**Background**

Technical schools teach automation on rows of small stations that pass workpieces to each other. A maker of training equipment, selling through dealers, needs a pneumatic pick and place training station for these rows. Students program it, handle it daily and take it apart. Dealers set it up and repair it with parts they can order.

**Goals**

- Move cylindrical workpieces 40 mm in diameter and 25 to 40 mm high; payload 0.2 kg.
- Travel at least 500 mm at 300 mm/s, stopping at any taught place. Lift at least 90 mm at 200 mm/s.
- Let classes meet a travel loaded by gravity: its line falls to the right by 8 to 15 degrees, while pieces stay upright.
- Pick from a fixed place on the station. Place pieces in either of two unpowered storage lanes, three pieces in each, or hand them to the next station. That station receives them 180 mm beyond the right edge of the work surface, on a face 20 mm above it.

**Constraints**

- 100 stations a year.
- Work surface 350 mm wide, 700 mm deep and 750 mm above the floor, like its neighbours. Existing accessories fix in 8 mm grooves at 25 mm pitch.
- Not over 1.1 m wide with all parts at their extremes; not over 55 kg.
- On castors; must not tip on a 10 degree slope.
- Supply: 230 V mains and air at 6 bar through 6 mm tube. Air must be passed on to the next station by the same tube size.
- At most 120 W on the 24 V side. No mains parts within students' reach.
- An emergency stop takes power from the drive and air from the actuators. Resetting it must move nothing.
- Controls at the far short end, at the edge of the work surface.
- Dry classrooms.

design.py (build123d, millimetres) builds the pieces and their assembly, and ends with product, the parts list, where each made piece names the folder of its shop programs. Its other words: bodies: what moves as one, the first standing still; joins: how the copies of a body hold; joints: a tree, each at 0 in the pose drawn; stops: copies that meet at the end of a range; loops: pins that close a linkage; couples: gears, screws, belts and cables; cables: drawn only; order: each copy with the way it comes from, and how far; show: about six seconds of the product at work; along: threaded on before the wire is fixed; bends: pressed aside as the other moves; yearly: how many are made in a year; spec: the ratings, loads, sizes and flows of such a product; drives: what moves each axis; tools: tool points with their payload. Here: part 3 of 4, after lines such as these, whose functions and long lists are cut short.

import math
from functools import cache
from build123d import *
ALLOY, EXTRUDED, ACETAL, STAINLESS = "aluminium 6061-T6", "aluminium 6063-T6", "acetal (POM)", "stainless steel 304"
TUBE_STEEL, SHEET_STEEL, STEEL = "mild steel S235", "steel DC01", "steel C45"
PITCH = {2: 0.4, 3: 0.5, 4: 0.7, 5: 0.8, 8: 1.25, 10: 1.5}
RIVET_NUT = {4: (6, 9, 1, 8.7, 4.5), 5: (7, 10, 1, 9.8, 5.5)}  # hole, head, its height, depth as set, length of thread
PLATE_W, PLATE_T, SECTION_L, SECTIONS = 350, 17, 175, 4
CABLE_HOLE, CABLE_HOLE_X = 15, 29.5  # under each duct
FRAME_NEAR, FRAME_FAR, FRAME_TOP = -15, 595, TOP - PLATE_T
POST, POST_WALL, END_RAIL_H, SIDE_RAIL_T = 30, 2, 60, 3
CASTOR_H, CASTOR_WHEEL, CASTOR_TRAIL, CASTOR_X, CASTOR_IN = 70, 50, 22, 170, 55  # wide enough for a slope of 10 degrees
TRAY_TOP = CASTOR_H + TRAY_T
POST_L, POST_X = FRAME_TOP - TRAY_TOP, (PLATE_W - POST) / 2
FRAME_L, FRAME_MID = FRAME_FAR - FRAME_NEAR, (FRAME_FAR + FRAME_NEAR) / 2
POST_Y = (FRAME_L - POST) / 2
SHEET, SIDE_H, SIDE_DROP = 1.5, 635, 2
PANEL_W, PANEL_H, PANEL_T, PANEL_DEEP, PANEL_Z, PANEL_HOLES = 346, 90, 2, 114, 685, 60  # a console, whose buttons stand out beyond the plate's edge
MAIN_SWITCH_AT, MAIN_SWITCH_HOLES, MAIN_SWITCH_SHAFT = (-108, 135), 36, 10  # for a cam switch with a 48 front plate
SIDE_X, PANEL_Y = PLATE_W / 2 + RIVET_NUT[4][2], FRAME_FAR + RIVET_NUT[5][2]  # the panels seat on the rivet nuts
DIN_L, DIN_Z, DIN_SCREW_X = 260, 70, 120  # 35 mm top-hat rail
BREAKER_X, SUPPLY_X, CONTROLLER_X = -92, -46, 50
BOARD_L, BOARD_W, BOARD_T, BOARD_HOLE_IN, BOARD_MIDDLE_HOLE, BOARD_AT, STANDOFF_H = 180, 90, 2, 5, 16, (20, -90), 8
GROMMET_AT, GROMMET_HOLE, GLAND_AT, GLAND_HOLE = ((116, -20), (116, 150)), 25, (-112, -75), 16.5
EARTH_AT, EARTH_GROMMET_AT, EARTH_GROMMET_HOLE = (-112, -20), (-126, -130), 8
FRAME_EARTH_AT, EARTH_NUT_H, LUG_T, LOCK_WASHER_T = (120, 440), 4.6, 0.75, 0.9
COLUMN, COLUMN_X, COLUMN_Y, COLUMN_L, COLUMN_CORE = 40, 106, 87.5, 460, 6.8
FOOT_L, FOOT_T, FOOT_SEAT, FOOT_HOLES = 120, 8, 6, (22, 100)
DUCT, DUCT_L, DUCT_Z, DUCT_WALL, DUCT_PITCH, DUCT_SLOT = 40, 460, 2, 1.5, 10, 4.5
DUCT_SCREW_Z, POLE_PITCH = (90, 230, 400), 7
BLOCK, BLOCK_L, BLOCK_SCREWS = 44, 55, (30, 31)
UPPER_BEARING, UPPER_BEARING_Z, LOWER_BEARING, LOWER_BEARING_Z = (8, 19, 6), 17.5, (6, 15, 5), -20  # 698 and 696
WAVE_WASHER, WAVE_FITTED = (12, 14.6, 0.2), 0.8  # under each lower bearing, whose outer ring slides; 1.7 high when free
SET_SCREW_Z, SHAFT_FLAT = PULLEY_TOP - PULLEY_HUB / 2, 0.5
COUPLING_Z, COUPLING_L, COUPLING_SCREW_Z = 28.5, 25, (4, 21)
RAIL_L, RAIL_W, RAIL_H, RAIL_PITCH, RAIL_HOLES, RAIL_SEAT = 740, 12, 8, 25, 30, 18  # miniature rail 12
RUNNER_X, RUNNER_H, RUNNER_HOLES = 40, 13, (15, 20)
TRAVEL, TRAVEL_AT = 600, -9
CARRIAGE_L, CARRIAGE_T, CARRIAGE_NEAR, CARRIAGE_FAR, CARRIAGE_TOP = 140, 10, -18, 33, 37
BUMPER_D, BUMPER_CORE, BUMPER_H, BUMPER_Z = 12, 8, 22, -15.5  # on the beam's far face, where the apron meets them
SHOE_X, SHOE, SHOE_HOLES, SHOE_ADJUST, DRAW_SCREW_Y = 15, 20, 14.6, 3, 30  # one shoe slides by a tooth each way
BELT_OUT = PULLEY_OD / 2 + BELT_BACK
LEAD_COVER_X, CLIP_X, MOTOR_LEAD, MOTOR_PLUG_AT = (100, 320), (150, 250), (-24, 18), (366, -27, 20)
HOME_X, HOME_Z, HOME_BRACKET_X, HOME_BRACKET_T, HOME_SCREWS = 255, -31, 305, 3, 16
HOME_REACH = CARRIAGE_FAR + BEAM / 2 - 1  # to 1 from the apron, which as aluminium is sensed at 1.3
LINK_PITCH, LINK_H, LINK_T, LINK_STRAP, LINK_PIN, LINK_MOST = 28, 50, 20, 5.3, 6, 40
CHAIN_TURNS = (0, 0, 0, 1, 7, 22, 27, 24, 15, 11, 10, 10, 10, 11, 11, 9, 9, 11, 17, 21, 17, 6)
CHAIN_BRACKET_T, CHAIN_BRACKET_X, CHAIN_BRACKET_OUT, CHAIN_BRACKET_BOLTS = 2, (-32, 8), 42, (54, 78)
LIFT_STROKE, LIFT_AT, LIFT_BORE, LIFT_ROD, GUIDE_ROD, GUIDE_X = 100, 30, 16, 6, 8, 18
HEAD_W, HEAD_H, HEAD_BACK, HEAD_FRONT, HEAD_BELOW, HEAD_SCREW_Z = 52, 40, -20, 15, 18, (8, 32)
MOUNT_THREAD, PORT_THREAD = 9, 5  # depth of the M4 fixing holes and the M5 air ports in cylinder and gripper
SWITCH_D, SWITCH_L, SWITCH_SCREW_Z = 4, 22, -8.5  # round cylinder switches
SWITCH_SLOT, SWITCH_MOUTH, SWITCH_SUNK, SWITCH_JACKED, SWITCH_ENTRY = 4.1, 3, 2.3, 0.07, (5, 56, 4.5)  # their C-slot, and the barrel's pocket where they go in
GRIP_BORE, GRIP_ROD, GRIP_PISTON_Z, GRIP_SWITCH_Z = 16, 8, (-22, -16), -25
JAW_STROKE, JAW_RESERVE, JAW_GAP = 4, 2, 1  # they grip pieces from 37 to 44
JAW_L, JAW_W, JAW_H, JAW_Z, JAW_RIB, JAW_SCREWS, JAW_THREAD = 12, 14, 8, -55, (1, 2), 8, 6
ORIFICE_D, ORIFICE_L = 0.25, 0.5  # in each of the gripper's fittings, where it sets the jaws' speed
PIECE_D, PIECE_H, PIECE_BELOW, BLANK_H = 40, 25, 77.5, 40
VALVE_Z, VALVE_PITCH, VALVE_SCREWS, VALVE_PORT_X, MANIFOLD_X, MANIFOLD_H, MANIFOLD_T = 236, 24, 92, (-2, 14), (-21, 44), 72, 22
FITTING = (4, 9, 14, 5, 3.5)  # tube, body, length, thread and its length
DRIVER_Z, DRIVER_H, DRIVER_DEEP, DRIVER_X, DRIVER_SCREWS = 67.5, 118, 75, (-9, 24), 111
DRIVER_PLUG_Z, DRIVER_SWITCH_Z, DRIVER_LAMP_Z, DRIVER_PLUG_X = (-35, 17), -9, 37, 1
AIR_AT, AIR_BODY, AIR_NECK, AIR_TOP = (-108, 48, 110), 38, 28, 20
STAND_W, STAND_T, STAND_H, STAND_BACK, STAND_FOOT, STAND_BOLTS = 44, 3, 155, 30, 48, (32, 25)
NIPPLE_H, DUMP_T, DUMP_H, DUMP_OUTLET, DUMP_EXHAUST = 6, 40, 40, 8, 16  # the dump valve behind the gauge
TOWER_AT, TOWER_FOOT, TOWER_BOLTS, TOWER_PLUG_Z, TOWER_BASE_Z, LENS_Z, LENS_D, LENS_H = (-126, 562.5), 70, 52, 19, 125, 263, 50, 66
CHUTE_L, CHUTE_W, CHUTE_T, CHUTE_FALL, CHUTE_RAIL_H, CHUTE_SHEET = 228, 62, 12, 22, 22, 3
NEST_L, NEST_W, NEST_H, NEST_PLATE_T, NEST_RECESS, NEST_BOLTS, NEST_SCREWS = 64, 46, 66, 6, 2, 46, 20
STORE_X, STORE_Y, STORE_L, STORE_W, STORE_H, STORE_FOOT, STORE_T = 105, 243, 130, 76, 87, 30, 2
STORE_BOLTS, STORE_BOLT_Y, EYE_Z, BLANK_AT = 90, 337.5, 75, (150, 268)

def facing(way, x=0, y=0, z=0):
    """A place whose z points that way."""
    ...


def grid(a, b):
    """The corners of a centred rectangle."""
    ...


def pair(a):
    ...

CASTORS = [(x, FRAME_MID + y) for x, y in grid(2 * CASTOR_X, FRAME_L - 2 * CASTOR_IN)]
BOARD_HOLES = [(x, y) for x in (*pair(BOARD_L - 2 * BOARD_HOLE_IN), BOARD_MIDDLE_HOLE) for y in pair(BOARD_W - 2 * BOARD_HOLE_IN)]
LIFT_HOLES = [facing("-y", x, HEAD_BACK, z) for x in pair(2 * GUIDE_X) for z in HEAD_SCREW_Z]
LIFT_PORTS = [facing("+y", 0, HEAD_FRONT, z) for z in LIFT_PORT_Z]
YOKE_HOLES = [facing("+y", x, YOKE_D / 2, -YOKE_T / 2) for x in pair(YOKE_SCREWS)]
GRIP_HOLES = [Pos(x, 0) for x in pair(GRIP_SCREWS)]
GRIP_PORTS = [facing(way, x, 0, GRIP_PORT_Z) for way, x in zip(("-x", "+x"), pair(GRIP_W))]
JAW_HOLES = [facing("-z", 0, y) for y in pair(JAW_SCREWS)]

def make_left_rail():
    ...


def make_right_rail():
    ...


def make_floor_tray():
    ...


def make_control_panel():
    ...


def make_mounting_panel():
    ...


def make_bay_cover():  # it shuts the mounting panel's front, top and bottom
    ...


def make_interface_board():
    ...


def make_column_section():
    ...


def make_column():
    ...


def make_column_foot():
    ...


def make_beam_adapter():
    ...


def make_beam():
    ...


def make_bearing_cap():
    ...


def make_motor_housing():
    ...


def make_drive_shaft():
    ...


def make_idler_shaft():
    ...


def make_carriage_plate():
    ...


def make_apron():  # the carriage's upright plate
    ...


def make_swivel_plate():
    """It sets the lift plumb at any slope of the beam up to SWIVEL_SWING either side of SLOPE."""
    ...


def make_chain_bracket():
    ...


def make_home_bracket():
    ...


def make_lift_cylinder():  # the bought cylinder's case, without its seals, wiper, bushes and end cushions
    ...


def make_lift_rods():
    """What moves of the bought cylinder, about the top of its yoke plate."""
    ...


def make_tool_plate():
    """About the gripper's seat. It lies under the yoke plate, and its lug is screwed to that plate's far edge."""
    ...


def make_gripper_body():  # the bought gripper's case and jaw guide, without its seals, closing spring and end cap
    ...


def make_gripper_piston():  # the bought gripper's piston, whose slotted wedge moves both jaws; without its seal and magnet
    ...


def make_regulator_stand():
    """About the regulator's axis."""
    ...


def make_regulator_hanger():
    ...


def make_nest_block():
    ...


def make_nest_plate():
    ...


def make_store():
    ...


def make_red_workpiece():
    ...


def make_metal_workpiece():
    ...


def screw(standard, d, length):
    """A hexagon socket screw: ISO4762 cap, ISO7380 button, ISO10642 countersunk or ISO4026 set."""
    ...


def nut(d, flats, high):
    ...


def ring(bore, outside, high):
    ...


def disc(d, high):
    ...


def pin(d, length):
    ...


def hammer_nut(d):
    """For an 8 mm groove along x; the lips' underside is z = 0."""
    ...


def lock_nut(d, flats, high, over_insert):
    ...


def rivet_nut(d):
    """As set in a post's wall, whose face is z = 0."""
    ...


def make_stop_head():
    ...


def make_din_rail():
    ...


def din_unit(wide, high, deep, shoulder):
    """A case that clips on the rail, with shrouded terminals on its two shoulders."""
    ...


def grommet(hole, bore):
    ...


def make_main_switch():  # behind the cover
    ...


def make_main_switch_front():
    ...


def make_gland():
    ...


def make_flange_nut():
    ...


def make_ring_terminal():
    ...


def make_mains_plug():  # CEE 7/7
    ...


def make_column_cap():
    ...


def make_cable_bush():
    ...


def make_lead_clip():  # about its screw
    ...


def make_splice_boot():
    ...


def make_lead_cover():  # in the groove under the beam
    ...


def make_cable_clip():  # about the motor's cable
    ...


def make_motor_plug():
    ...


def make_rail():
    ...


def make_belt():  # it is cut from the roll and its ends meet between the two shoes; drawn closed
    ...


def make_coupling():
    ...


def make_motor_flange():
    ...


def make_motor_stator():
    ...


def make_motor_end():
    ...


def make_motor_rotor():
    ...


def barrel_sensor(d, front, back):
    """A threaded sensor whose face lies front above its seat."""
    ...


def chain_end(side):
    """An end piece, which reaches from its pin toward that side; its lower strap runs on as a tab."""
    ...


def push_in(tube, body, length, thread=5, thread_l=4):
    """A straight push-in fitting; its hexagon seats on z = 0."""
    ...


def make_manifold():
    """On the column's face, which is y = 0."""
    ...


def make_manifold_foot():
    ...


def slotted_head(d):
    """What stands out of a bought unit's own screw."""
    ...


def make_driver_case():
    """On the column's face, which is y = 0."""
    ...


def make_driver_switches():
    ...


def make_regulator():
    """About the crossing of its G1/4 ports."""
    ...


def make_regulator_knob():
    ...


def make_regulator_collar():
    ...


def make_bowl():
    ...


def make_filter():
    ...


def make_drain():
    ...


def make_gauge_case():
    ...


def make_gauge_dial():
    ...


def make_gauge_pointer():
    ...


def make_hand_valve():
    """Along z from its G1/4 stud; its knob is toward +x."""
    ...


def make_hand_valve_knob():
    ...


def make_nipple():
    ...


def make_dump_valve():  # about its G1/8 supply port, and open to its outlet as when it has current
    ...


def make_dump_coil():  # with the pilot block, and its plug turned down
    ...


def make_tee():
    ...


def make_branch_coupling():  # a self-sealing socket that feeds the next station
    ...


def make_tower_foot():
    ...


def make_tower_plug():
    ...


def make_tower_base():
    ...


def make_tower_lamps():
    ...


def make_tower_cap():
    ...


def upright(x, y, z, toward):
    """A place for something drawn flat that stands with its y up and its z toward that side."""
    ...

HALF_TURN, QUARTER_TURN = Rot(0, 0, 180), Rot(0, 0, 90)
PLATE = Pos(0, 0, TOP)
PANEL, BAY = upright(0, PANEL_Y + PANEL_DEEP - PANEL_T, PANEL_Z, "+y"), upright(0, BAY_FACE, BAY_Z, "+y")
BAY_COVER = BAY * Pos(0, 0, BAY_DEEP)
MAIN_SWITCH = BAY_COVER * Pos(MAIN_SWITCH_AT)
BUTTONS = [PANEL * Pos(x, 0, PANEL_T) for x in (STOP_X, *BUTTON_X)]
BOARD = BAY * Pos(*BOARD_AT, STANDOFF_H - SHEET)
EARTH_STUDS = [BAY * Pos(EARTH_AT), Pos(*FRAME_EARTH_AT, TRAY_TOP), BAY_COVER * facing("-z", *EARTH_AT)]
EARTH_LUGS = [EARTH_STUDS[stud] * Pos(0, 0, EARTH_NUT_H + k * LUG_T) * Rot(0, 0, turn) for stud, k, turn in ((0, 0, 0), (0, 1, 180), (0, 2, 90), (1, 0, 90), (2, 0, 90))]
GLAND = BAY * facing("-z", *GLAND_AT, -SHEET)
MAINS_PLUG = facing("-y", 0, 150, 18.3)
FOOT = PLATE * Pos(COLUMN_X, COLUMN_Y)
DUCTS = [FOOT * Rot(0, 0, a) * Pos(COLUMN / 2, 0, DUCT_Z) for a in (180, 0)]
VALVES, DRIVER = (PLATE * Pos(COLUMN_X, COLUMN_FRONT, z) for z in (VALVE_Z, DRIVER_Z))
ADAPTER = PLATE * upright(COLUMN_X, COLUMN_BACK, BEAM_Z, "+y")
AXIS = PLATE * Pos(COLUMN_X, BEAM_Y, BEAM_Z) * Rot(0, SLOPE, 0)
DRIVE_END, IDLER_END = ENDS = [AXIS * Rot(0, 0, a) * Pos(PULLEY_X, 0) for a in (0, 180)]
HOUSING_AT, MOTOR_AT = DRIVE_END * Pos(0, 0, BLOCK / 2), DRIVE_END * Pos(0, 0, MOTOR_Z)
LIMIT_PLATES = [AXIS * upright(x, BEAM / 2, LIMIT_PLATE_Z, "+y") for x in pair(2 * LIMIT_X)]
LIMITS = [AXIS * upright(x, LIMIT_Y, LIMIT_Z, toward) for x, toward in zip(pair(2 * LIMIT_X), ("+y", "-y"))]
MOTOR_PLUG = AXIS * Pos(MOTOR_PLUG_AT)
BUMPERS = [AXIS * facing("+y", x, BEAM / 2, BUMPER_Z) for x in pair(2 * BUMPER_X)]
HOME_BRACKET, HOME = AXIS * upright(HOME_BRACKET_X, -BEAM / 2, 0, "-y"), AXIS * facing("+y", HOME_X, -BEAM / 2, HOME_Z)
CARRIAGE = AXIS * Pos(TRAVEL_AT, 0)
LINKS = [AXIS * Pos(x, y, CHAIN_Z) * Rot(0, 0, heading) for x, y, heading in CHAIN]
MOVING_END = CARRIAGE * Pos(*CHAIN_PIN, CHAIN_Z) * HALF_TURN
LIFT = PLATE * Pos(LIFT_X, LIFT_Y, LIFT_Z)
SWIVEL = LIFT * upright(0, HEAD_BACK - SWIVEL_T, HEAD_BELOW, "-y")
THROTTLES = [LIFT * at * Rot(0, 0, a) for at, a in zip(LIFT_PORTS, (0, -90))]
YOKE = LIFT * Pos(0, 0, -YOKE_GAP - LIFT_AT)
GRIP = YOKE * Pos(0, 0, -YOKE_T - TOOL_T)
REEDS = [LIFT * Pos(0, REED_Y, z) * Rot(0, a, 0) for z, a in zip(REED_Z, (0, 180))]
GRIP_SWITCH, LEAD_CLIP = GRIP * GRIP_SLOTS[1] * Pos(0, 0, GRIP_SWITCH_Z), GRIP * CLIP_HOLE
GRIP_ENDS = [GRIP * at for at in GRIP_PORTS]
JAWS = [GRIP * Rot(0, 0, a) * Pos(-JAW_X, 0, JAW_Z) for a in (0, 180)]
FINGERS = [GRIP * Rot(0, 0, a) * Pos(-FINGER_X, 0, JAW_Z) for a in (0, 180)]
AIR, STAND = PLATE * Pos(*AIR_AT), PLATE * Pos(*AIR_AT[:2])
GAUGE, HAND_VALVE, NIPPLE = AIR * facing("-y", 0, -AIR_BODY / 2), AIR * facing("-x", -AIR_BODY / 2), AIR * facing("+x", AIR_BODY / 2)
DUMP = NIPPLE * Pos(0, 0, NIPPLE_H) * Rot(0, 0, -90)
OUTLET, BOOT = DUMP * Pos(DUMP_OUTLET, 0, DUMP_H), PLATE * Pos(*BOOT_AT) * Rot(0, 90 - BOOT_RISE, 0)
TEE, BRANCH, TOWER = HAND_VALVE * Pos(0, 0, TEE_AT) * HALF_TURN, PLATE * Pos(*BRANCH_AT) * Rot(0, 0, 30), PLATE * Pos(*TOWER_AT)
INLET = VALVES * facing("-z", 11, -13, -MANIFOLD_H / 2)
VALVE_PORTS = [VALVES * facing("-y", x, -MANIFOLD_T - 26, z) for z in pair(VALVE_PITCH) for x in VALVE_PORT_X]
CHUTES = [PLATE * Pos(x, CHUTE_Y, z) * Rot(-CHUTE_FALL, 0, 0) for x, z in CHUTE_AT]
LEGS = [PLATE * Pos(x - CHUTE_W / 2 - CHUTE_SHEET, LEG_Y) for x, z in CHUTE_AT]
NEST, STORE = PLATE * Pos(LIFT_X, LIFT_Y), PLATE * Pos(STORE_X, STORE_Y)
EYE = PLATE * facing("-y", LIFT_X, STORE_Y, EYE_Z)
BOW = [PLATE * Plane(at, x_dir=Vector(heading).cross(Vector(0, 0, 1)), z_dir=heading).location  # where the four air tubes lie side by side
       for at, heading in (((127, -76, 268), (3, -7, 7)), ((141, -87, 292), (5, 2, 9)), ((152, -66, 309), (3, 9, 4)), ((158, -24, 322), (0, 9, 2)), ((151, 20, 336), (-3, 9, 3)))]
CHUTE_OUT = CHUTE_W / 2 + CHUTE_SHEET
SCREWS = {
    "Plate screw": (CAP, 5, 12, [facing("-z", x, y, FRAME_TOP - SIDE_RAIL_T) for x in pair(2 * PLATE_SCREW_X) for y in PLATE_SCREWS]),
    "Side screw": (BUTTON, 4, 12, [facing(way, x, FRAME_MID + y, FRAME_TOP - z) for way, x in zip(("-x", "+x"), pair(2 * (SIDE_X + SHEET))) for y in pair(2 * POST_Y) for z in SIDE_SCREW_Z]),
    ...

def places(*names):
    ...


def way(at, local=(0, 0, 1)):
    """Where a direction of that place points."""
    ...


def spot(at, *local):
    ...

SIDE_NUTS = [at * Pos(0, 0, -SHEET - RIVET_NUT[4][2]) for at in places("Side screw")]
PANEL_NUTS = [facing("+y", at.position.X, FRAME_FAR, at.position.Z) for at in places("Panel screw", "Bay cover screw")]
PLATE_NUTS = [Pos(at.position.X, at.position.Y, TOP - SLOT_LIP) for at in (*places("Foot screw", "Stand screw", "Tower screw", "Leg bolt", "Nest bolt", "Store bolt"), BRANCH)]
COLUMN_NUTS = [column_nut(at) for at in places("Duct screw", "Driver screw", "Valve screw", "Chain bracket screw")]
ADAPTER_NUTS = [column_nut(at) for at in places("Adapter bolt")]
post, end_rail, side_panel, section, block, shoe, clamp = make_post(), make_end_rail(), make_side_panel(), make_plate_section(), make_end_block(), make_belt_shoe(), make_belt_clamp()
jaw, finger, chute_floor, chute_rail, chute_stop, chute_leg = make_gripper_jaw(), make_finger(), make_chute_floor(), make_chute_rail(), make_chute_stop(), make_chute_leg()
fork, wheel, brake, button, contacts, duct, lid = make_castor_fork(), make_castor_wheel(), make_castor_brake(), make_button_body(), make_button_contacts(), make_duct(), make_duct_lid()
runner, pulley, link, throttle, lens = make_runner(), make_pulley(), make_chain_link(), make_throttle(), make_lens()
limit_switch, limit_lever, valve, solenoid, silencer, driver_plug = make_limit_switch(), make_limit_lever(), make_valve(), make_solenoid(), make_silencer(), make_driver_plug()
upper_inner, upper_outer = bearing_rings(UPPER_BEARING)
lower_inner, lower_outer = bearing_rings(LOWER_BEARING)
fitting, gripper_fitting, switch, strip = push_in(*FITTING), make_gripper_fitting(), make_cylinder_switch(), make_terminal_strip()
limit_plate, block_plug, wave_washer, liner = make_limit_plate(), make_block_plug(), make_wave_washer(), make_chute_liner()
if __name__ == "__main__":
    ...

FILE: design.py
    castors = [Pos(x, y, CASTOR_H) * Rot(0, 0, 90 if y > FRAME_MID else -90) for x, y in CASTORS]
    bolt = {name: screw(*entry[:3]) for name, entry in SCREWS.items()}

    assembly = Compound(children=[
        Pos(0, FRAME_MID, TRAY_TOP) * make_floor_tray(),  # Floor tray-1
        *[Pos(x, FRAME_MID + y, FRAME_TOP) * Rot(0, 0, 180 * (y > 0)) * post for x, y in grid(2 * POST_X, 2 * POST_Y)],  # Post
        *[Pos(0, FRAME_MID + y, FRAME_TOP - END_RAIL_H / 2) * end_rail for y in pair(2 * POST_Y)],  # End rail
        Pos(-PLATE_W / 2, 0, FRAME_TOP) * make_left_rail(),  # Left rail-1
        Pos(PLATE_W / 2, 0, FRAME_TOP) * make_right_rail(),  # Right rail-1
        *[upright(x, FRAME_MID, FRAME_TOP, "+x") * side_panel for x in (-SIDE_X - SHEET, SIDE_X)],  # Side panel
        *[at * rivet_nut(4) for at in SIDE_NUTS],  # Side rivet nut
        *[at * rivet_nut(5) for at in PANEL_NUTS],  # Panel rivet nut
        *[at * fork for at in castors],  # Castor fork
        *[at * facing("+y", CASTOR_TRAIL, 0, CASTOR_WHEEL / 2 - CASTOR_H) * wheel for at in castors],  # Castor wheel
        *[at * brake for at in castors[1::2]],  # Castor brake
        *[Pos(x, y, TRAY_TOP) * QUARTER_TURN * lock_nut(10, 16, 8.4, 11.4) for x, y in CASTORS],  # Castor nut
        PANEL * make_control_panel(),  # Control panel-1
        BUTTONS[0] * button,  # Stop button-1
        BUTTONS[0] * make_stop_head(),  # Stop head-1
        *[at * button for at in BUTTONS[1:]],  # Push button
        BUTTONS[1] * Pos(0, 0, 6) * disc(22, 5),  # Start cap-1
        BUTTONS[2] * Pos(0, 0, 6) * disc(22, 5),  # Halt cap-1
        BUTTONS[3] * Pos(0, 0, 6) * disc(22, 5),  # Reset cap-1
        *[at * contacts for at in BUTTONS],  # Contact block
        BAY * make_mounting_panel(),  # Mounting panel-1
        BAY * Pos(0, DIN_Z) * make_din_rail(),  # Hat rail-1
        BAY * Pos(BREAKER_X, DIN_Z) * din_unit(36, 82, 72, 24),  # Breaker-1
        BAY * Pos(SUPPLY_X, DIN_Z) * din_unit(52, 120, 105, 12),  # Power supply-1
        BAY * Pos(CONTROLLER_X, DIN_Z) * din_unit(130, 100, 75, 16),  # Controller-1
        *[BAY * facing("-z", x, DIN_Z, -SHEET) * nut(4, 7, 3.2) for x in pair(2 * DIN_SCREW_X)],  # Panel nut
        *[at * make_flange_nut() for at in EARTH_STUDS],  # Earth stud nut
        *[at * make_ring_terminal() for at in EARTH_LUGS],  # Earth lug
        *[at * Pos(0, 0, LUG_T) * ring(4.1, 7.6, LOCK_WASHER_T) for at in EARTH_LUGS[2:]],  # Lock washer
        *[at * Pos(0, 0, LUG_T + LOCK_WASHER_T) * nut(4, 7, 3.2) for at in EARTH_LUGS[2:]],  # Earth nut
        *[BOARD * Pos(x, y, -STANDOFF_H) * ring(3, 4.2, STANDOFF_H) for x, y in BOARD_HOLES],  # Standoff
        BOARD * make_interface_board(),  # Interface board-1
        *[BAY * Pos(at) * grommet(GROMMET_HOLE, 19) for at in GROMMET_AT],  # Grommet
        BAY * Pos(EARTH_GROMMET_AT) * grommet(EARTH_GROMMET_HOLE, 3),  # Earth grommet-1
        BAY_COVER * make_bay_cover(),  # Bay cover-1
        MAIN_SWITCH * make_main_switch(),  # Main switch-1
        MAIN_SWITCH * Pos(0, 0, SHEET) * make_main_switch_front(),  # Main switch front-1
        GLAND * make_gland(),  # Gland-1
        BAY * Pos(GLAND_AT) * nut(16, 22, 5),  # Gland nut-1
        MAINS_PLUG * make_mains_plug(),  # Mains plug-1
        PLATE * make_column_section(),  # Column section-1
        *[PLATE * Pos(0, k * SECTION_L) * section for k in range(1, SECTIONS)],  # Plate section
        *[at * hammer_nut(5) for at in PLATE_NUTS],  # Plate nut
        *[FOOT * Pos(x, 0) * make_cable_bush() for x in pair(2 * CABLE_HOLE_X)],  # Cable bush
        FOOT * make_column_foot(),  # Column foot-1
        FOOT * Pos(0, 0, FOOT_SEAT) * make_column(),  # Column-1
        FOOT * Pos(0, 0, FOOT_SEAT + COLUMN_L) * make_column_cap(),  # Column cap-1
        *[at * hammer_nut(4) for at in COLUMN_NUTS],  # Column nut
        *[at * hammer_nut(5) for at in ADAPTER_NUTS],  # Adapter nut
        *[at * duct for at in DUCTS],  # Duct
        *[at * lid for at in DUCTS],  # Duct lid
        *[at * Pos(0, 0, DUCT_SCREW_Z[0] - DUCT_Z) * strip for at in DUCTS],  # Terminal strip
        DRIVER * make_driver_case(),  # Step driver-1
        *[DRIVER * Pos(DRIVER_PLUG_X, -DRIVER_DEEP, z) * driver_plug for z in DRIVER_PLUG_Z],  # Driver plug
        DRIVER * Pos(DRIVER_PLUG_X, -DRIVER_DEEP, DRIVER_SWITCH_Z) * make_driver_switches(),  # Driver switches-1
        DRIVER * facing("-y", DRIVER_PLUG_X, -DRIVER_DEEP, DRIVER_LAMP_Z) * pin(5, 9),  # Driver lamp-1
        VALVES * make_manifold_foot(),  # Manifold foot-1
        VALVES * make_manifold(),  # Manifold-1
        *[VALVES * facing(side, x, -13, z) * silencer for side, z in zip(("-z", "+z"), pair(MANIFOLD_H)) for x in (-12, 34)],  # Silencer
        *[VALVES * Pos(0, 0, z) * valve for z in pair(VALVE_PITCH)],  # Valve
        *[VALVES * Pos(0, 0, z) * solenoid for z in pair(VALVE_PITCH)],  # Solenoid
        *[VALVES * facing("-x", MANIFOLD_X[0], -MANIFOLD_T - 14, z) * ring(2, 12, 2) for z in pair(VALVE_PITCH)],  # Override
        *[VALVES * facing("-x", MANIFOLD_X[0], -MANIFOLD_T - 14 - 11 * s, z + 8 * s) * slotted_head(3.5) for z in pair(VALVE_PITCH) for s in (-1, 1)],  # Solenoid head
        *[VALVES * facing("-y", x, -MANIFOLD_T, z) * slotted_head(6) for x in (-8, 30) for z in pair(MANIFOLD_H - 12)],  # Manifold head
        *[at * fitting for at in VALVE_PORTS],  # Valve fitting
        INLET * push_in(6, 12, 16, 9.73, 7),  # Inlet fitting-1
        ADAPTER * make_beam_adapter(),  # Beam adapter-1
        AXIS * make_beam(),  # Beam-1
        AXIS * Pos(0, 0, RAIL_SEAT) * make_rail(),  # Rail-1
        *[at * ring(4.3, BUMPER_CORE, BUMPER_H) for at in BUMPERS],  # Bumper core
        *[at * Pos(0, 0, 1) * ring(BUMPER_CORE, BUMPER_D, BUMPER_H - 2) for at in BUMPERS],  # Bumper
        *[at * block for at in ENDS],  # End block
        *[at * facing("+x", BLOCK_L / 2) * block_plug for at in ENDS],  # Block plug
        *[at * Pos(0, 0, LOWER_BEARING_Z - WAVE_FITTED) * wave_washer for at in ENDS],  # Wave washer
        *[at * Pos(0, 0, UPPER_BEARING_Z) * upper_inner for at in ENDS],  # Upper inner ring
        *[at * Pos(0, 0, UPPER_BEARING_Z) * upper_outer for at in ENDS],  # Upper outer ring
        *[at * Pos(0, 0, LOWER_BEARING_Z) * lower_inner for at in ENDS],  # Lower inner ring
        *[at * Pos(0, 0, LOWER_BEARING_Z) * lower_outer for at in ENDS],  # Lower outer ring
        *[at * pulley for at in ENDS],  # Pulley
        DRIVE_END * make_drive_shaft(),  # Drive shaft-1
        IDLER_END * make_idler_shaft(),  # Idler shaft-1
        IDLER_END * Pos(0, 0, BLOCK / 2) * make_bearing_cap(),  # Bearing cap-1
        HOUSING_AT * make_motor_housing(),  # Motor housing-1
        DRIVE_END * Pos(0, 0, COUPLING_Z) * make_coupling(),  # Coupling-1
        MOTOR_AT * make_motor_flange(),  # Motor flange-1
        MOTOR_AT * make_motor_stator(),  # Motor stator-1
        MOTOR_AT * make_motor_end(),  # Motor end-1
        MOTOR_AT * make_motor_rotor(),  # Motor rotor-1
        AXIS * make_belt(),  # Belt-1
        *[at * limit_plate for at in LIMIT_PLATES],  # Limit plate
        *[at * limit_switch for at in LIMITS],  # Limit switch
        *[at * limit_lever for at in LIMITS],  # Limit lever
        *[AXIS * Rot(0, 0, a) * Pos(0, 0, -RAIL_SEAT) * make_lead_cover() for a in (180, 0)],  # Lead cover
        *[AXIS * Pos(x, *MOTOR_LEAD) * make_cable_clip() for x in CLIP_X],  # Cable clip
        MOTOR_PLUG * make_motor_plug(),  # Motor plug-1
        HOME_BRACKET * make_home_bracket(),  # Home bracket-1
        HOME * barrel_sensor(12, HOME_REACH, 10),  # Home sensor-1
        *[HOME * Pos(0, 0, z) * QUARTER_TURN * nut(12, 17, 4) for z in (0, -HOME_BRACKET_T - 4)],  # Home nut
        *[CARRIAGE * Pos(x, 0, RAIL_SEAT) * runner for x in pair(2 * RUNNER_X)],  # Runner

        CARRIAGE * make_carriage_plate(),  # Carriage plate-1
        CARRIAGE * Pos(0, CARRIAGE_FAR) * make_apron(),  # Apron-1
        *[CARRIAGE * Pos(x, 0) * shoe for x in pair(2 * SHOE_X)],  # Belt shoe
        *[CARRIAGE * upright(x, BELT_OUT, 0, "+y") * clamp for x in pair(2 * SHOE_X)],  # Belt clamp
        CARRIAGE * facing("+x", SHOE_X + SHOE / 2, DRAW_SCREW_Y) * nut(3, 5.5, 2.4),  # Draw nut-1
        AXIS * make_chain_bracket(),  # Chain bracket-1
        *[at * facing("-z", z=-3 - CHAIN_BRACKET_T) * lock_nut(3, 5.5, 2.4, 4) for at in places("Chain screw")[2:]],  # Chain nut
        MOVING_END * chain_end(-1),  # Moving chain end-1
        *[at * link for at in LINKS[:-1]],  # Chain link
        LINKS[-1] * chain_end(1),  # Fixed chain end-1
        SWIVEL * make_swivel_plate(),  # Swivel plate-1
        LIFT * make_lift_cylinder(),  # Lift cylinder-1
        YOKE * make_lift_rods(),  # Lift rods-1
        *[at * throttle for at in THROTTLES],  # Throttle
        *[at * switch for at in REEDS],  # Lift reed switch
        GRIP * make_tool_plate(),  # Tool plate-1
        GRIP * make_gripper_body(),  # Gripper body-1
        GRIP * make_gripper_piston(),  # Gripper piston-1
        *[at * jaw for at in JAWS],  # Gripper jaw
        *[at * gripper_fitting for at in GRIP_ENDS],  # Gripper fitting
        GRIP_SWITCH * switch,  # Gripper switch-1
        LEAD_CLIP * make_lead_clip(),  # Lead clip-1
        *[at * finger for at in FINGERS],  # Finger
        GRIP * Pos(0, 0, -PIECE_BELOW - PIECE_H) * make_red_workpiece(),  # Red workpiece-1
        STAND * make_regulator_stand(),  # Regulator stand-1
        AIR * make_regulator_hanger(),  # Regulator hanger-1
        *[at * facing("-z", z=-2 * STAND_T) * nut(4, 7, 3.2) for at in places("Hanger screw")],  # Hanger nut
        AIR * make_regulator(),  # Regulator-1
        AIR * Pos(0, 0, 32) * make_regulator_knob(),  # Regulator knob-1
        AIR * Pos(0, 0, AIR_TOP + STAND_T) * make_regulator_collar(),  # Regulator collar-1
        AIR * Pos(0, 0, -28) * make_bowl(),  # Bowl-1
        AIR * Pos(0, 0, -28) * make_filter(),  # Filter-1
        AIR * Pos(0, 0, -72) * make_drain(),  # Drain-1
        GAUGE * make_gauge_case(),  # Gauge case-1
        GAUGE * make_gauge_dial(),  # Gauge dial-1
        GAUGE * make_gauge_pointer(),  # Gauge pointer-1
        GAUGE * Pos(0, 0, 30.5) * disc(36, 1),  # Gauge glass-1
        HAND_VALVE * make_hand_valve(),  # Hand valve-1
        HAND_VALVE * facing("+x", 11, 0, 26) * make_hand_valve_knob(),  # Hand valve knob-1
        HAND_VALVE * Pos(0, 0, 47) * ring(6, 13, 3),  # Release collar-1
        NIPPLE * make_nipple(),  # Nipple-1
        DUMP * make_dump_valve(),  # Dump valve-1
        DUMP * make_dump_coil(),  # Dump coil-1
        DUMP * facing("-z", DUMP_EXHAUST) * silencer,  # Dump silencer-1
        OUTLET * push_in(6, 12, 16, 9.73, 7),  # Outlet fitting-1
        TEE * make_tee(),  # Tee-1
        *[at * Pos(0, 0, -1.5) * ring(9.9, 11.9, 3) for at in BOW[2:]],  # Cable tie
        BOOT * make_splice_boot(),  # Splice boot-1
        BRANCH * make_branch_coupling(),  # Branch coupling-1
        TOWER * make_tower_foot(),  # Tower foot-1
        TOWER * Pos(0, 0, 26) * ring(11, 14, TOWER_BASE_Z - 24),  # Tower pole-1
        TOWER * make_tower_base(),  # Tower base-1
        TOWER * Pos(0, 0, LENS_Z) * make_tower_lamps(),  # Tower lamps-1
        TOWER * Pos(0, 0, LENS_Z) * lens,  # Green lens-1
        TOWER * Pos(0, 0, LENS_Z + LENS_H) * lens,  # Amber lens-1
        TOWER * Pos(0, 0, LENS_Z + 2 * LENS_H) * lens,  # Red lens-1
        TOWER * Pos(0, 0, LENS_Z + 3 * LENS_H) * make_tower_cap(),  # Tower cap-1
        TOWER * facing("+x", 11.5, 0, TOWER_PLUG_Z) * make_tower_plug(),  # Tower plug-1
        *[at * chute_floor for at in CHUTES],  # Chute floor
        *[at * liner for at in CHUTES],  # Chute liner
        *[at * upright(x, 0, 0, "+x") * chute_rail for at in CHUTES for x in (-CHUTE_OUT, CHUTE_W / 2)],  # Chute rail
        *[at * upright(0, CHUTE_L, 0, "+y") * chute_stop for at in CHUTES],  # Chute stop
        *[at * chute_leg for at in LEGS],  # Chute leg
        NEST * make_nest_block(),  # Nest block-1
        NEST * Pos(0, 0, NEST_H) * make_nest_plate(),  # Nest plate-1
        STORE * make_store(),  # Store-1
        EYE * barrel_sensor(8, 5, 28),  # Part sensor-1
        *[EYE * Pos(0, 0, z) * QUARTER_TURN * nut(8, 13, 4) for z in (0, -STORE_T - 4)],  # Part sensor nut
        PLATE * Pos(*BLANK_AT, STORE_H) * make_metal_workpiece(),  # Metal workpiece-1
        *[at * bolt["Plate screw"] for at in places("Plate screw")],  # Plate screw
        *[at * bolt["Side screw"] for at in places("Side screw")],  # Side screw
        *[at * bolt["Panel screw"] for at in places("Panel screw")],  # Panel screw
        *[at * bolt["Bay cover screw"] for at in places("Bay cover screw")],  # Bay cover screw
        *[at * bolt["Main switch screw"] for at in places("Main switch screw")],  # Main switch screw
        *[at * bolt["Hat rail screw"] for at in places("Hat rail screw")],  # Hat rail screw
        *[at * bolt["Earth screw"] for at in places("Earth screw")],  # Earth screw
        *[at * bolt["Board screw"] for at in places("Board screw")],  # Board screw
        *[at * bolt["Column bolt"] for at in places("Column bolt")],  # Column bolt
        *[at * bolt["Foot screw"] for at in places("Foot screw")],  # Foot screw
        *[at * bolt["Duct screw"] for at in places("Duct screw")],  # Duct screw
        *[at * bolt["Driver screw"] for at in places("Driver screw")],  # Driver screw
        *[at * bolt["Valve screw"] for at in places("Valve screw")],  # Valve screw
        *[at * bolt["Adapter bolt"] for at in places("Adapter bolt")],  # Adapter bolt
        *[at * bolt["Beam screw"] for at in places("Beam screw")],  # Beam screw
        *[at * bolt["Rail screw"] for at in places("Rail screw")],  # Rail screw
        *[at * bolt["Bumper screw"] for at in places("Bumper screw")],  # Bumper screw
        *[at * bolt["Block screw"] for at in places("Block screw")],  # Block screw
        *[at * bolt["Pulley screw"] for at in places("Pulley screw")],  # Pulley screw
        *[at * bolt["Coupling screw"] for at in places("Coupling screw")],  # Coupling screw
        *[at * bolt["Bearing cap screw"] for at in places("Bearing cap screw")],  # Bearing cap screw
        *[at * bolt["Housing screw"] for at in places("Housing screw")],  # Housing screw
        *[at * bolt["Motor screw"] for at in places("Motor screw")],  # Motor screw
        *[at * bolt["Limit screw"] for at in places("Limit screw")],  # Limit screw
        *[at * bolt["Limit plate screw"] for at in places("Limit plate screw")],  # Limit plate screw
        *[at * bolt["Home screw"] for at in places("Home screw")],  # Home screw
        *[at * bolt["Runner screw"] for at in places("Runner screw")],  # Runner screw
        *[at * bolt["Apron screw"] for at in places("Apron screw")],  # Apron screw
        *[at * bolt["Belt clamp screw"] for at in places("Belt clamp screw")],  # Belt clamp screw
        *[at * bolt["Shoe screw"] for at in places("Shoe screw")],  # Shoe screw
        *[at * bolt["Draw screw"] for at in places("Draw screw")],  # Draw screw
        *[at * bolt["Swivel screw"] for at in places("Swivel screw")],  # Swivel screw
        *[at * bolt["Chain bracket screw"] for at in places("Chain bracket screw")],  # Chain bracket screw
        *[at * bolt["Chain screw"] for at in places("Chain screw")],  # Chain screw
        *[at * bolt["Head screw"] for at in places("Head screw")],  # Head screw
        *[at * bolt["Switch screw"] for at in places("Switch screw")],  # Switch screw
        *[at * bolt["Lead clip screw"] for at in places("Lead clip screw")],  # Lead clip screw
        *[at * bolt["Tool plate screw"] for at in places("Tool plate screw")],  # Tool plate screw
        *[at * bolt["Gripper screw"] for at in places("Gripper screw")],  # Gripper screw
        *[at * bolt["Finger screw"] for at in places("Finger screw")],  # Finger screw
        *[at * bolt["Stand screw"] for at in places("Stand screw")],  # Stand screw
        *[at * bolt["Hanger screw"] for at in places("Hanger screw")],  # Hanger screw
        *[at * bolt["Tower screw"] for at in places("Tower screw")],  # Tower screw
        *[at * bolt["Leg bolt"] for at in places("Leg bolt")],  # Leg bolt
        *[at * bolt["Leg screw"] for at in places("Leg screw")],  # Leg screw
        *[at * bolt["Chute screw"] for at in places("Chute screw")],  # Chute screw
        *[at * bolt["Nest bolt"] for at in places("Nest bolt")],  # Nest bolt
        *[at * bolt["Nest screw"] for at in places("Nest screw")],  # Nest screw
        *[at * bolt["Store bolt"] for at in places("Store bolt")],  # Store bolt
    ])


# The product


def copies(name, *numbers):
    """The names of those copies; of a screw, all of them if none is named."""
    return [f"{name}-{k}" for k in numbers or range(1, len(places(name)) + 1)]


def first(*names):
    return [f"{name}-1" for name in names]


def both(*names):
    return [copy for name in names for copy in copies(name, 1, 2)]


def up_to(name, count):
    return copies(name, *range(1, count + 1))


def made(material, finish, *names, **more):
    return {name: {"folder": name.lower().replace(" ", "_"), "material": material, "finish": finish, **more} for name in names}


def thread(d, pitch, start, end, male=False):
    return {"male": male, "d": d, "pitch": pitch, "from": list(start), "to": list(end)}


def thread_z(d, pitch, z0, z1, male=False):
    return [thread(d, pitch, (0, 0, z0), (0, 0, z1), male)]


def threads_at(d, depth, holes):
    return [thread(d, PITCH[d], spot(at), spot(at, 0, 0, -depth)) for at in holes]


def unit(sold_as, parts):
    """The parts of something bought, each with its material, finish, grams and threads."""
    return {name: {"bought": sold_as, **dict(zip(("material", "finish", "grams", "threads"), entry))} for name, entry in parts.items()}


def bought(name, sold_as, *entry):
    return unit(sold_as, {name: entry})


RED, PANEL_GREY, BLACK, SILVER, POLISHED = "#a8241a paint", "#5f574b paint", "#1b1b1d paint", "aluminium", "stainless steel"
BLACK_PLASTIC, GREY_PLASTIC, WHITE_PLASTIC, BLUE_PLASTIC, GREEN_PLASTIC, RED_PLASTIC = (f"{c} plastic" for c in ("#1d1d20", "#77766f", "#deddd4", "#1c62d0", "#4f9a5a", "#c81f2c"))
G8, G4 = (9.73, 0.907), (13.16, 1.337)  # G1/8 and G1/4: diameter and pitch
SWITCH_THREAD = [thread(2, PITCH[2], (0, SWITCH_SUNK, SWITCH_SCREW_Z), (0, SWITCH_JACKED - SWITCH_D / 2, SWITCH_SCREW_Z))]

PIECES = {
    **made(TUBE_STEEL, RED, "Post", "End rail", "Left rail", "Right rail"),
    **made(SHEET_STEEL, RED, "Floor tray"),
    **made(SHEET_STEEL, PANEL_GREY, "Side panel"),
    **made(SHEET_STEEL, "#c9c9c4 paint", "Control panel"),
    **made(SHEET_STEEL, "zinc steel", "Mounting panel", "Bay cover"),
    **made(SHEET_STEEL, "#b3a05e zinc steel", "Home bracket"),
    **made(SHEET_STEEL, BLACK, "Chain bracket", "Store"),
    **made("FR4", "green plastic", "Interface board"),
    **made(EXTRUDED, SILVER, "Column section", "Plate section", "Column", "Beam", "Chute floor"),
    **made(ALLOY, SILVER, "Column foot", "Beam adapter", "Belt shoe", "Belt clamp", "Limit plate", "Nest plate"),
    **made(ALLOY, "#1b1b1d anodised aluminium", "End block", "Bearing cap", "Carriage plate", "Apron", "Swivel plate", "Tool plate", "Finger"),
    **made(ALLOY, "#45464b anodised aluminium", "Motor housing"),
    **made(STEEL, "steel", "Drive shaft", "Idler shaft"),
    **made(STAINLESS, POLISHED, "Regulator stand", "Regulator hanger", "Chute rail", "Chute stop", "Chute leg"),
    **made(ACETAL, BLACK_PLASTIC, "Nest block"),
    "Red workpiece": {"bought": "training workpiece 40 x 25", "material": "acetal (POM)", "finish": "#c01f45 plastic", "grams": 44, "prop": True},
    "Metal workpiece": {"bought": "training workpiece 40 x 40", "material": "aluminium", "finish": SILVER, "grams": 135, "prop": True},
    **{name: {"bought": f"{standard} M{d}x{length}"} for name, (standard, d, length, _) in SCREWS.items()},
    **{name: {"bought": sold_as} for name, sold_as in {
        "Castor nut": "ISO7040 M10", "Panel nut": "ISO4032 M4", "Earth nut": "ISO4032 M4", "Hanger nut": "ISO4032 M4", "Chain nut": "ISO10511 M3", "Draw nut": "ISO4032 M3",
        "Standoff": "STANDOFF M3x8", "Gland": "GLAND M16",
        "Upper inner ring": "BEARING 698", "Upper outer ring": "BEARING 698", "Lower inner ring": "BEARING 696", "Lower outer ring": "BEARING 696"}.items()},
    **unit("swivel castor 50 x 18, M10 x 15, 40 kg", {"Castor fork": ("steel", "zinc steel", 95, thread_z(10, 1.5, 0, 15, True)), "Castor wheel": ("PP", GREY_PLASTIC, 32), "Castor brake": ("steel", "zinc steel", 14)}),
    **{name: {"bought": f"flat-head rivet nut M{d}, as set in a 2 mm wall", "material": "steel", "finish": "zinc steel", "grams": 1.8, "set": True,
              "threads": thread_z(d, PITCH[d], RIVET_NUT[d][4] - RIVET_NUT[d][3], -RIVET_NUT[d][3])} for name, d in (("Side rivet nut", 4), ("Panel rivet nut", 5))},
    **unit("mushroom stop button 22 mm, latching", {"Stop button": ("PA6", "#e5c21b plastic", 15, thread_z(22, 1, 0, -16, True)), "Stop head": ("PA6", RED_PLASTIC, 20)}),
    **unit("push button head 22 mm", {"Push button": ("PA6", BLACK_PLASTIC, 15, thread_z(22, 1, 0, -16, True)), "Start cap": ("PC", GREEN_PLASTIC, 2), "Halt cap": ("PC", RED_PLASTIC, 2), "Reset cap": ("PC", BLUE_PLASTIC, 2)}),
    **bought("Contact block", "contact block with fixing collar, 24 V 6 A; two break contacts on the stop button", "PA6", GREY_PLASTIC, 30, thread_z(22, 1, -PANEL_T, -16)),
    **bought("Hat rail", "top-hat rail 35 x 7.5", "steel", "zinc steel", 90),
    **bought("Breaker", "two-pole circuit breaker 230 V 6 A, shrouded terminals, rail clip", "PA6", WHITE_PLASTIC, 220),
    **unit("rotary cam switch 230 V 16 A, 0-1, two-pole, shrouded terminals, with front plate and knob", {
        "Main switch": ("PA6", BLACK_PLASTIC, 56, [thread(4, PITCH[4], (x, y, 0), (x, y, -12)) for x, y in grid(MAIN_SWITCH_HOLES, MAIN_SWITCH_HOLES)]),
        "Main switch front": ("PA6", BLACK_PLASTIC, 17)}),
    **bought("Power supply", "power supply 230 V to 24 V 5 A 120 W, shrouded terminals, rail clip", "aluminium", SILVER, 600),
    **bought("Controller", "programmable controller 24 V, 16 inputs, 14 transistor outputs in two groups, rail clip", "PC", GREY_PLASTIC, 420),
    **bought("Earth stud nut", "serrated flange nut M4, class 8, zinc plated", "steel", "zinc steel", 1.5, thread_z(4, PITCH[4], 0, EARTH_NUT_H)),
    **bought("Earth lug", "crimp ring terminal M4, 1.5-2.5 mm2", "copper", "tin", 0.6),
    **bought("Lock washer", "spring lock washer M4, DIN 127 B", "steel", "zinc steel", 0.2),
    **bought("Grommet", "grommet for a 25 hole", "rubber", "black rubber", 3),
    **bought("Earth grommet", "grommet for an 8 hole", "rubber", "black rubber", 0.5),
    **bought("Gland nut", "gland lock nut M16x1.5", "PA6", GREY_PLASTIC, 2, thread_z(16, 1.5, 0, 5)),
    **bought("Mains plug", "earthed mains plug 230 V 10 A, moulded on its cord", "PVC", BLACK_PLASTIC, 45),
    **{k: v for name, d in (("Plate nut", 5), ("Adapter nut", 5), ("Column nut", 4)) for k, v in bought(name, f"slot nut M{d} for an 8 mm groove", "steel", "zinc steel", 4, thread_z(d, PITCH[d], 1.6, -4.2)).items()},
    **bought("Column cap", "end cap for a 40 profile, ribbed stem", "PA6", BLACK_PLASTIC, 5),
    **unit("slotted wiring duct 40 x 40 with lid", {"Duct": ("PVC", GREY_PLASTIC, 105), "Duct lid": ("PVC", GREY_PLASTIC, 48)}),
    **bought("Terminal strip", "two-row terminal strip, 24 poles, 6 A", "PA6", GREY_PLASTIC, 45),
    **unit("step motor driver 24 V 4.2 A", {"Step driver": ("aluminium", BLACK, 250), "Driver plug": ("PA6", GREEN_PLASTIC, 10), "Driver switches": ("PA6", RED_PLASTIC, 1), "Driver lamp": ("PC", "#35f08a plastic", 0.3)}),
    **unit("valve manifold with two five-port valves, each with one solenoid 24 V 2.5 W and a return spring, 0.8 MPa", {
        "Manifold foot": ("PA6", BLACK_PLASTIC, 15), "Manifold": ("aluminium", "#deddd4 paint", 150, [thread(*G8, (11, -13, -MANIFOLD_H / 2), (11, -13, 8 - MANIFOLD_H / 2))]),
        "Silencer": ("brass", "brass", 4), "Solenoid": ("PA6", BLACK_PLASTIC, 25), "Override": ("PA6", GREEN_PLASTIC, 0.3),
        "Solenoid head": ("steel", "zinc steel", 0.07), "Manifold head": ("steel", "zinc steel", 0.2),
        "Valve": ("aluminium", SILVER, 60, [thread(5, PITCH[5], (x, -MANIFOLD_T - 26, 0), (x, -MANIFOLD_T - 20, 0)) for x in VALVE_PORT_X])}),
    **bought("Valve fitting", "straight push-in connector M5 for 4 mm tube", "brass", "nickel", 4, thread_z(5, PITCH[5], 0, -FITTING[4], True)),
    **bought("Gripper fitting", f"straight push-in connector M5 for 4 mm tube, with a fixed orifice of {ORIFICE_D}", "brass", "nickel", 4, thread_z(5, PITCH[5], 0, -FITTING[4], True)),
    **{k: v for name in ("Inlet fitting", "Outlet fitting") for k, v in bought(name, "straight push-in connector G1/8 for 6 mm tube", "brass", "nickel", 9, thread_z(*G8, 0, -7, True)).items()},
    **bought("Nipple", "reducing nipple, quarter-inch to eighth-inch pipe thread", "brass", "nickel", 16, thread_z(*G4, 0, -8, True) + thread_z(*G8, NIPPLE_H, NIPPLE_H + 7, True)),
    **unit("soft-start and dump valve 3/2, 24 V 2.5 W, 0.8 MPa, fills slowly up to half the pressure, vents at rest, with silencer", {
        "Dump valve": ("aluminium", "#1b1b1d anodised aluminium", 170, [*thread_z(*G8, 0, 8), thread(*G8, (DUMP_OUTLET, 0, DUMP_H), (DUMP_OUTLET, 0, DUMP_H - 8))]),
        "Dump coil": ("PA6", BLACK_PLASTIC, 110), "Dump silencer": ("brass", "brass", 4)}),
    **bought("Rail", "miniature ball guide rail 12 x 740", "steel", "steel", 480),
    **bought("Runner", "ball runner block for a 12 rail, with wipers", "steel", "steel", 34, [thread(3, PITCH[3], (x, y, RUNNER_H), (x, y, RUNNER_H - 3.5)) for x, y in grid(*RUNNER_HOLES)]),
    **unit("bonded rubber bumper 12 x 22 on a steel core, for M4", {"Bumper": ("rubber", "black rubber", 1.5), "Bumper core": ("steel", "zinc steel", 6)}),
    **bought("Pulley", "toothed pulley HTD 3M, 24 teeth, bore 8", "aluminium", SILVER, 14, [thread(4, PITCH[4], (-8, 0, SET_SCREW_Z), (-4, 0, SET_SCREW_Z))]),
    "Belt": {"bought": "toothed belt HTD 3M x 9, steel cords", "material": "rubber", "finish": "black rubber", "grams": 40, "flexible": True},
    "Wave washer": {"bought": "wave spring washer for bearing 696, 14.6 x 12 x 0.2, free 1.7, 18 N", "material": "spring steel", "finish": "steel", "grams": 0.1, "flexible": True},
    **bought("Block plug", "ribbed plug for a 25 hole", "PA6", BLACK_PLASTIC, 2),
    **bought("Chute liner", "self-adhesive UHMW-PE slide strip 62 x 228 x 1", "UHMW-PE", WHITE_PLASTIC, 13),
    **bought("Coupling", "beam coupling 19 x 25, bores 8", "aluminium", SILVER, 15, [thread(4, PITCH[4], (-9.5, 0, z), (-4, 0, z)) for z in COUPLING_SCREW_Z]),
    **unit("stepper motor NEMA 23 x 56, 1.8 degrees, 1.2 N m, 24 V 2.8 A", {"Motor flange": ("aluminium", SILVER, 90), "Motor stator": ("steel", BLACK, 340), "Motor end": ("aluminium", "#77787c paint", 90), "Motor rotor": ("steel", "steel", 180)}),
    **bought("Limit switch", "subminiature roller lever switch 24 V 3 A", "PA6", BLACK_PLASTIC, 2),
    "Limit lever": {"bought": "subminiature roller lever switch 24 V 3 A", "material": "spring steel", "finish": POLISHED, "grams": 0.3, "flexible": True},
    **bought("Home sensor", "inductive sensor M12, 24 V, 4 mm range", "brass", "nickel", 35, thread_z(12, 1, -10, HOME_REACH, True)),
    **bought("Home nut", "sensor nut M12x1", "brass", "nickel", 4, thread_z(12, 1, 0, 4)),
    **bought("Part sensor", "diffuse optical sensor M8, 24 V", "brass", "nickel", 14, thread_z(8, 1, -28, 5, True)),
    **bought("Part sensor nut", "sensor nut M8x1", "brass", "nickel", 3, thread_z(8, 1, 0, 4)),
    **unit("energy chain 16 x 40, pitch 28, with its end pieces", {name: ("PA6-GF30", BLACK_PLASTIC, 10) for name in ("Chain link", "Moving chain end", "Fixed chain end")}),
    **unit(f"guided air cylinder, bore {LIFT_BORE}, stroke {LIFT_STROKE}, double-acting, twin guide rods with yoke plate, magnetic piston, rubber end cushions, 121 N out and 104 N in at 6 bar", {
        "Lift cylinder": ("aluminium", "#1b1b1d anodised aluminium", 460, threads_at(4, MOUNT_THREAD, LIFT_HOLES) + threads_at(5, PORT_THREAD, LIFT_PORTS)),
        "Lift rods": ("steel", "blackened steel", 230, threads_at(4, MOUNT_THREAD, YOKE_HOLES))}),
    **unit(f"parallel gripper with a double-acting air cylinder, bore {GRIP_BORE}, stroke {JAW_STROKE + JAW_RESERVE} a jaw, flat jaws in a ball guide, magnetic piston, 33 N a jaw at 6 bar, and a closing spring of 8 N a jaw", {
        "Gripper body": ("aluminium", SILVER, 80, threads_at(4, MOUNT_THREAD, GRIP_HOLES) + threads_at(5, PORT_THREAD, GRIP_PORTS)),
        "Gripper piston": ("steel", "steel", 19), "Gripper jaw": ("hardened steel", "steel", 13, threads_at(3, JAW_THREAD, JAW_HOLES))}),
    **bought("Throttle", "two-way throttle elbow M5 for 4 mm tube", "brass", "nickel", 8, thread_z(5, PITCH[5], 0, -4, True)),
    **bought("Lift reed switch", "reed switch 24 V, for a 4 mm C-slot", "PA6", BLACK_PLASTIC, 2, SWITCH_THREAD),
    **bought("Gripper switch", "programmable magnetic switch 24 V, with a taught window and a three-core lead, for a 4 mm C-slot", "PA6", BLACK_PLASTIC, 2, SWITCH_THREAD),
    **bought("Lead clip", "P-clip 3 for M3", "PA6", BLACK_PLASTIC, 0.2),
    **bought("Splice boot", "closed-end cable splice in a boot", "PVC", BLACK_PLASTIC, 4),
    **unit("filter regulator, quarter-inch ports, 0.05 to 0.8 MPa, 5 micron", {
        "Regulator": ("zinc", BLACK, 160, [*thread_z(AIR_NECK, 1.5, AIR_TOP, 32, True), *[thread(*G4, (x, 0, 0), (x * 10 / 19, 0, 0)) for x in pair(AIR_BODY)], thread(*G8, (0, -AIR_BODY / 2, 0), (0, -10, 0))]),
        "Regulator knob": ("ABS", BLACK_PLASTIC, 15), "Bowl": ("PC", "clear", 10), "Filter": ("sintered bronze", "bronze", 15), "Drain": ("brass", "nickel", 7)}),
    **bought("Regulator collar", "panel collar M28x1.5", "PA6", RED_PLASTIC, 3, thread_z(AIR_NECK, 1.5, 0, 8)),
    **unit("air gauge 40, 0 to 1 MPa, back entry", {"Gauge case": ("steel", BLACK, 45, thread_z(*G8, 0, -8, True)), "Gauge dial": ("aluminium", "#d9dade paint", 2), "Gauge pointer": ("aluminium", BLACK, 0.2), "Gauge glass": ("acrylic", "clear", 1.2)}),
    **unit("venting hand valve, quarter-inch stud to 6 mm push-in", {"Hand valve": ("PBT-GF30", BLACK_PLASTIC, 35, thread_z(*G4, 0, -8, True)), "Hand valve knob": ("acetal (POM)", BLUE_PLASTIC, 4), "Release collar": ("acetal (POM)", BLUE_PLASTIC, 0.4)}),
    **bought("Cable tie", "cable tie 3 x 100", "PA6", BLACK_PLASTIC, 0.3),
    **bought("Cable bush", "ribbed cable bush for a 15 hole", "PA6", BLACK_PLASTIC, 1),
    **bought("Lead cover", "self-adhesive flat wire cover 12 x 2.6", "PVC", "#b9bbbe plastic", 4),
    **bought("Cable clip", "self-adhesive cable clip 4", "PA6", "#b9bbbe plastic", 0.3),
    **bought("Motor plug", "keyed four-pole cable plug and socket, 5 A", "PA6", BLACK_PLASTIC, 3),
    **bought("Tee", "push-in tee for 6 mm tube", "PBT-GF30", BLACK_PLASTIC, 8),
    **bought("Branch coupling", "self-sealing air socket for 6 mm tube, M5 stud", "PBT-GF30", BLACK_PLASTIC, 15, thread_z(5, PITCH[5], 0, -6, True)),
    **unit("signal tower 50, three LED lamps 24 V 1 W each, on a pole", {
        "Tower foot": ("PA6", BLACK_PLASTIC, 35, [thread(10, 1, (11.5, 0, TOWER_PLUG_Z), (7, 0, TOWER_PLUG_Z))]), "Tower pole": ("aluminium", SILVER, 18), "Tower base": ("ABS", WHITE_PLASTIC, 85),
        "Tower lamps": ("PC", WHITE_PLASTIC, 45), "Green lens": ("PC", "#0c6b4b plastic", 24), "Amber lens": ("PC", "#d9860b plastic", 24), "Red lens": ("PC", "#f0262e plastic", 24), "Tower cap": ("ABS", WHITE_PLASTIC, 13)}),
    **bought("Tower plug", "four-pole screw-in cable plug M10, 24 V", "PA6", BLUE_PLASTIC, 8, thread_z(10, 1, 0, -4, True)),
}

LINK_COUNT = len(CHAIN_TURNS)
LINK_BODIES = [f"link {k + 1}" for k in range(LINK_COUNT)]
BODIES = {
    "frame": [],
    "carriage": [*both("Runner", "Belt shoe", "Belt clamp", "Throttle", "Lift reed switch", "Switch screw"), *copies("Chain screw", 1, 2),
                 *first("Carriage plate", "Apron", "Draw nut", "Moving chain end", "Swivel plate", "Lift cylinder"),
                 *[c for name in ("Runner screw", "Apron screw", "Belt clamp screw", "Shoe screw", "Draw screw", "Swivel screw", "Head screw") for c in copies(name)]],
    "hand": [*both("Gripper fitting"), "Switch screw-3",
             *first("Lift rods", "Tool plate", "Gripper body", "Gripper switch", "Lead clip", "Red workpiece"),
             *[c for name in ("Tool plate screw", "Gripper screw", "Lead clip screw") for c in copies(name)]],
    "gripper piston": ["Gripper piston-1"],
    **{body: [f"Gripper jaw-{k}", f"Finger-{k}", *copies("Finger screw", 2 * k - 1, 2 * k)] for k, body in ((1, "left jaw"), (2, "right jaw"))},
    "drive pulley": [*first("Pulley", "Pulley screw", "Upper inner ring", "Lower inner ring", "Drive shaft", "Coupling", "Motor rotor"), *both("Coupling screw")],
    "idler pulley": ["Pulley-2", "Pulley screw-2", "Upper inner ring-2", "Lower inner ring-2", "Idler shaft-1"],
    **{body: [f"Chain link-{k + 1}"] for k, body in enumerate(LINK_BODIES)},
}

X, Y, Z = [1, 0, 0], [0, 1, 0], [0, 0, 1]
LEFT, NEAR, DOWN = [-1, 0, 0], [0, -1, 0], [0, 0, -1]
ALONG, BACK_ALONG, SQUARE = way(AXIS, X), way(AXIS, LEFT), way(AXIS)
TRAVEL_RANGE, LIFT_RANGE = [x - TRAVEL_AT for x in pair(TRAVEL)], [-LIFT_AT, LIFT_STROKE - LIFT_AT]
JOINTS = [
    {"name": "travel", "type": "slide", "on": "frame", "moves": "carriage", "at": spot(CARRIAGE, 0, 0, RAIL_SEAT + RAIL_H / 2), "axis": ALONG, "range": TRAVEL_RANGE},
    {"name": "lift", "type": "slide", "on": "carriage", "moves": "hand", "at": spot(LIFT, 0, 0, HEAD_H / 2), "axis": DOWN, "range": LIFT_RANGE},
    {"name": "grip", "type": "slide", "on": "hand", "moves": "gripper piston", "at": spot(GRIP, 0, 0, GRIP_PISTON_Z[0]), "axis": DOWN, "range": [0, JAW_STROKE]},  # from shut on the piece; empty jaws shut by JAW_RESERVE more
    {"name": "left jaw", "type": "slide", "on": "hand", "moves": "left jaw", "at": spot(JAWS[0], 0, 0, JAW_H / 2), "axis": LEFT},
    {"name": "right jaw", "type": "slide", "on": "hand", "moves": "right jaw", "at": spot(JAWS[1], 0, 0, JAW_H / 2), "axis": X},
    {"name": "motor", "type": "hinge", "on": "frame", "moves": "drive pulley", "at": spot(DRIVE_END), "axis": SQUARE},
    {"name": "idler", "type": "hinge", "on": "frame", "moves": "idler pulley", "at": spot(IDLER_END), "axis": SQUARE},
    *[{"name": body, "type": "hinge", "on": on, "moves": body, "at": spot(at), "axis": SQUARE, "range": [-2 - turn, LINK_MOST - turn], "limp": True}
      for body, on, at, turn in zip(LINK_BODIES, ["carriage", *LINK_BODIES], LINKS, CHAIN_TURNS)],
]


def put(names, side, travel):
    return {"put": names, "from": side, "travel": travel}


def screw_in(name, *numbers):
    """Those copies of a screw, each from behind its head."""
    sides = {}
    for k in numbers or range(1, len(places(name)) + 1):
        sides.setdefault(tuple(way(places(name)[k - 1])), []).append(f"{name}-{k}")
    return [put(names, list(side), SCREWS[name][2] + 60) for side, names in sides.items()]


def group(name, base, *steps):
    return {"group": name, "steps": [{"put": base}, *steps]}


def pulley_block(k, shaft):
    end = ENDS[k - 1]
    return [put([f"Wave washer-{k}"], SQUARE, 60), put([f"Lower outer ring-{k}", f"Lower inner ring-{k}"], SQUARE, 60), put([f"Pulley-{k}"], way(end, LEFT), 60), put([shaft], SQUARE, 70),
            *screw_in("Pulley screw", k), put([f"Upper outer ring-{k}", f"Upper inner ring-{k}"], SQUARE, 40)]


def belt_end(k):
    """Shoe and clamp are screwed onto the belt's end outside the beam, and then go into its groove."""
    return [group(f"belt end {k}", [f"Belt shoe-{k}"], put([f"Belt clamp-{k}"], NEAR, 20), *screw_in("Belt clamp screw", 2 * k - 1, 2 * k)), put([f"@belt end {k}"], Y, 40), *screw_in("Shoe screw", 2 * k - 1, 2 * k)]


def chute(k):
    return [group(f"chute {k}", [f"Chute floor-{k}"], put([f"Chute liner-{k}"], way(CHUTES[k - 1]), 20), put([f"Chute rail-{2 * k - 1}"], LEFT, 20), put([f"Chute rail-{2 * k}"], X, 20), put([f"Chute stop-{k}"], way(CHUTES[k - 1], Y), 20),
                  *screw_in("Chute screw", *range(6 * k - 5, 6 * k + 1))),
            put([f"Chute leg-{k}"], Z, 30), *screw_in("Leg bolt", 2 * k - 1, 2 * k), put([f"@chute {k}"], Z, 160), *screw_in("Leg screw", 2 * k - 1, 2 * k)]


ORDER = [
    {"put": ["Floor tray-1"]}, put(up_to("Post", 4), Z, 40), put(both("End rail"), Z, 80), put(first("Left rail", "Right rail"), Z, 50),
    put(up_to("Side rivet nut", 6), LEFT, 20), put(copies("Side rivet nut", *range(7, 13)), X, 20), put(up_to("Panel rivet nut", len(PANEL_NUTS)), Y, 20),
    *[put([f"Castor fork-{k}", f"Castor wheel-{k}", *copies("Castor brake", k // 2)[:1 - k % 2]], DOWN, 60) for k in (1, 2, 3, 4)], put(up_to("Castor nut", 4), Z, 40),
    *screw_in("Earth screw", 2), *[put([name], Z, 40) for name in ("Earth stud nut-2", "Earth lug-4", "Lock washer-2", "Earth nut-2")],
    group("rail units", ["Hat rail-1"], put(["Power supply-1"], X, 150), put(["Breaker-1"], X, 80), put(["Controller-1"], LEFT, 170)),
    group("electrics", ["Mounting panel-1"], put(up_to("Standoff", len(BOARD_HOLES)), NEAR, 20), put(["@rail units"], Y, 130), *screw_in("Hat rail screw"), put(both("Panel nut"), NEAR, 20),
          *screw_in("Earth screw", 1), *[put([name], Y, 130) for name in ("Earth stud nut-1", *up_to("Earth lug", 3), "Lock washer-1", "Earth nut-1")],
          put(["Interface board-1"], Y, 130), *screw_in("Board screw"),
          put([*both("Grommet"), "Earth grommet-1"], NEAR, 20), put(["Gland-1"], NEAR, 20), put(["Gland nut-1"], Y, 130)),
    put(["@electrics"], Y, 140), put(["Mains plug-1"], LEFT, 300),
    group("controls", ["Control panel-1"], put(first("Stop button", "Stop head"), Y, 30), *[put([f"Push button-{k + 1}", cap], Y, 30) for k, cap in enumerate(first("Start cap", "Halt cap", "Reset cap"))],
          put(up_to("Contact block", 4), NEAR, 30)),
    put(["@controls"], Y, 70), *screw_in("Panel screw"),
    group("bay cover", ["Bay cover-1"], put(["Main switch-1"], NEAR, 40), put(["Main switch front-1"], Y, 20), *screw_in("Main switch screw"),
          *screw_in("Earth screw", 3), *[put([name], NEAR, 40) for name in ("Earth stud nut-3", "Earth lug-5", "Lock washer-3", "Earth nut-3")]),
    put(["@bay cover"], Y, 140), *screw_in("Bay cover screw"),
    *[put([name], Z, 30) for name in ("Column section-1", *up_to("Plate section", SECTIONS - 1))], *screw_in("Plate screw"),
    put(["Side panel-1"], LEFT, 20), put(["Side panel-2"], X, 20), *screw_in("Side screw"),
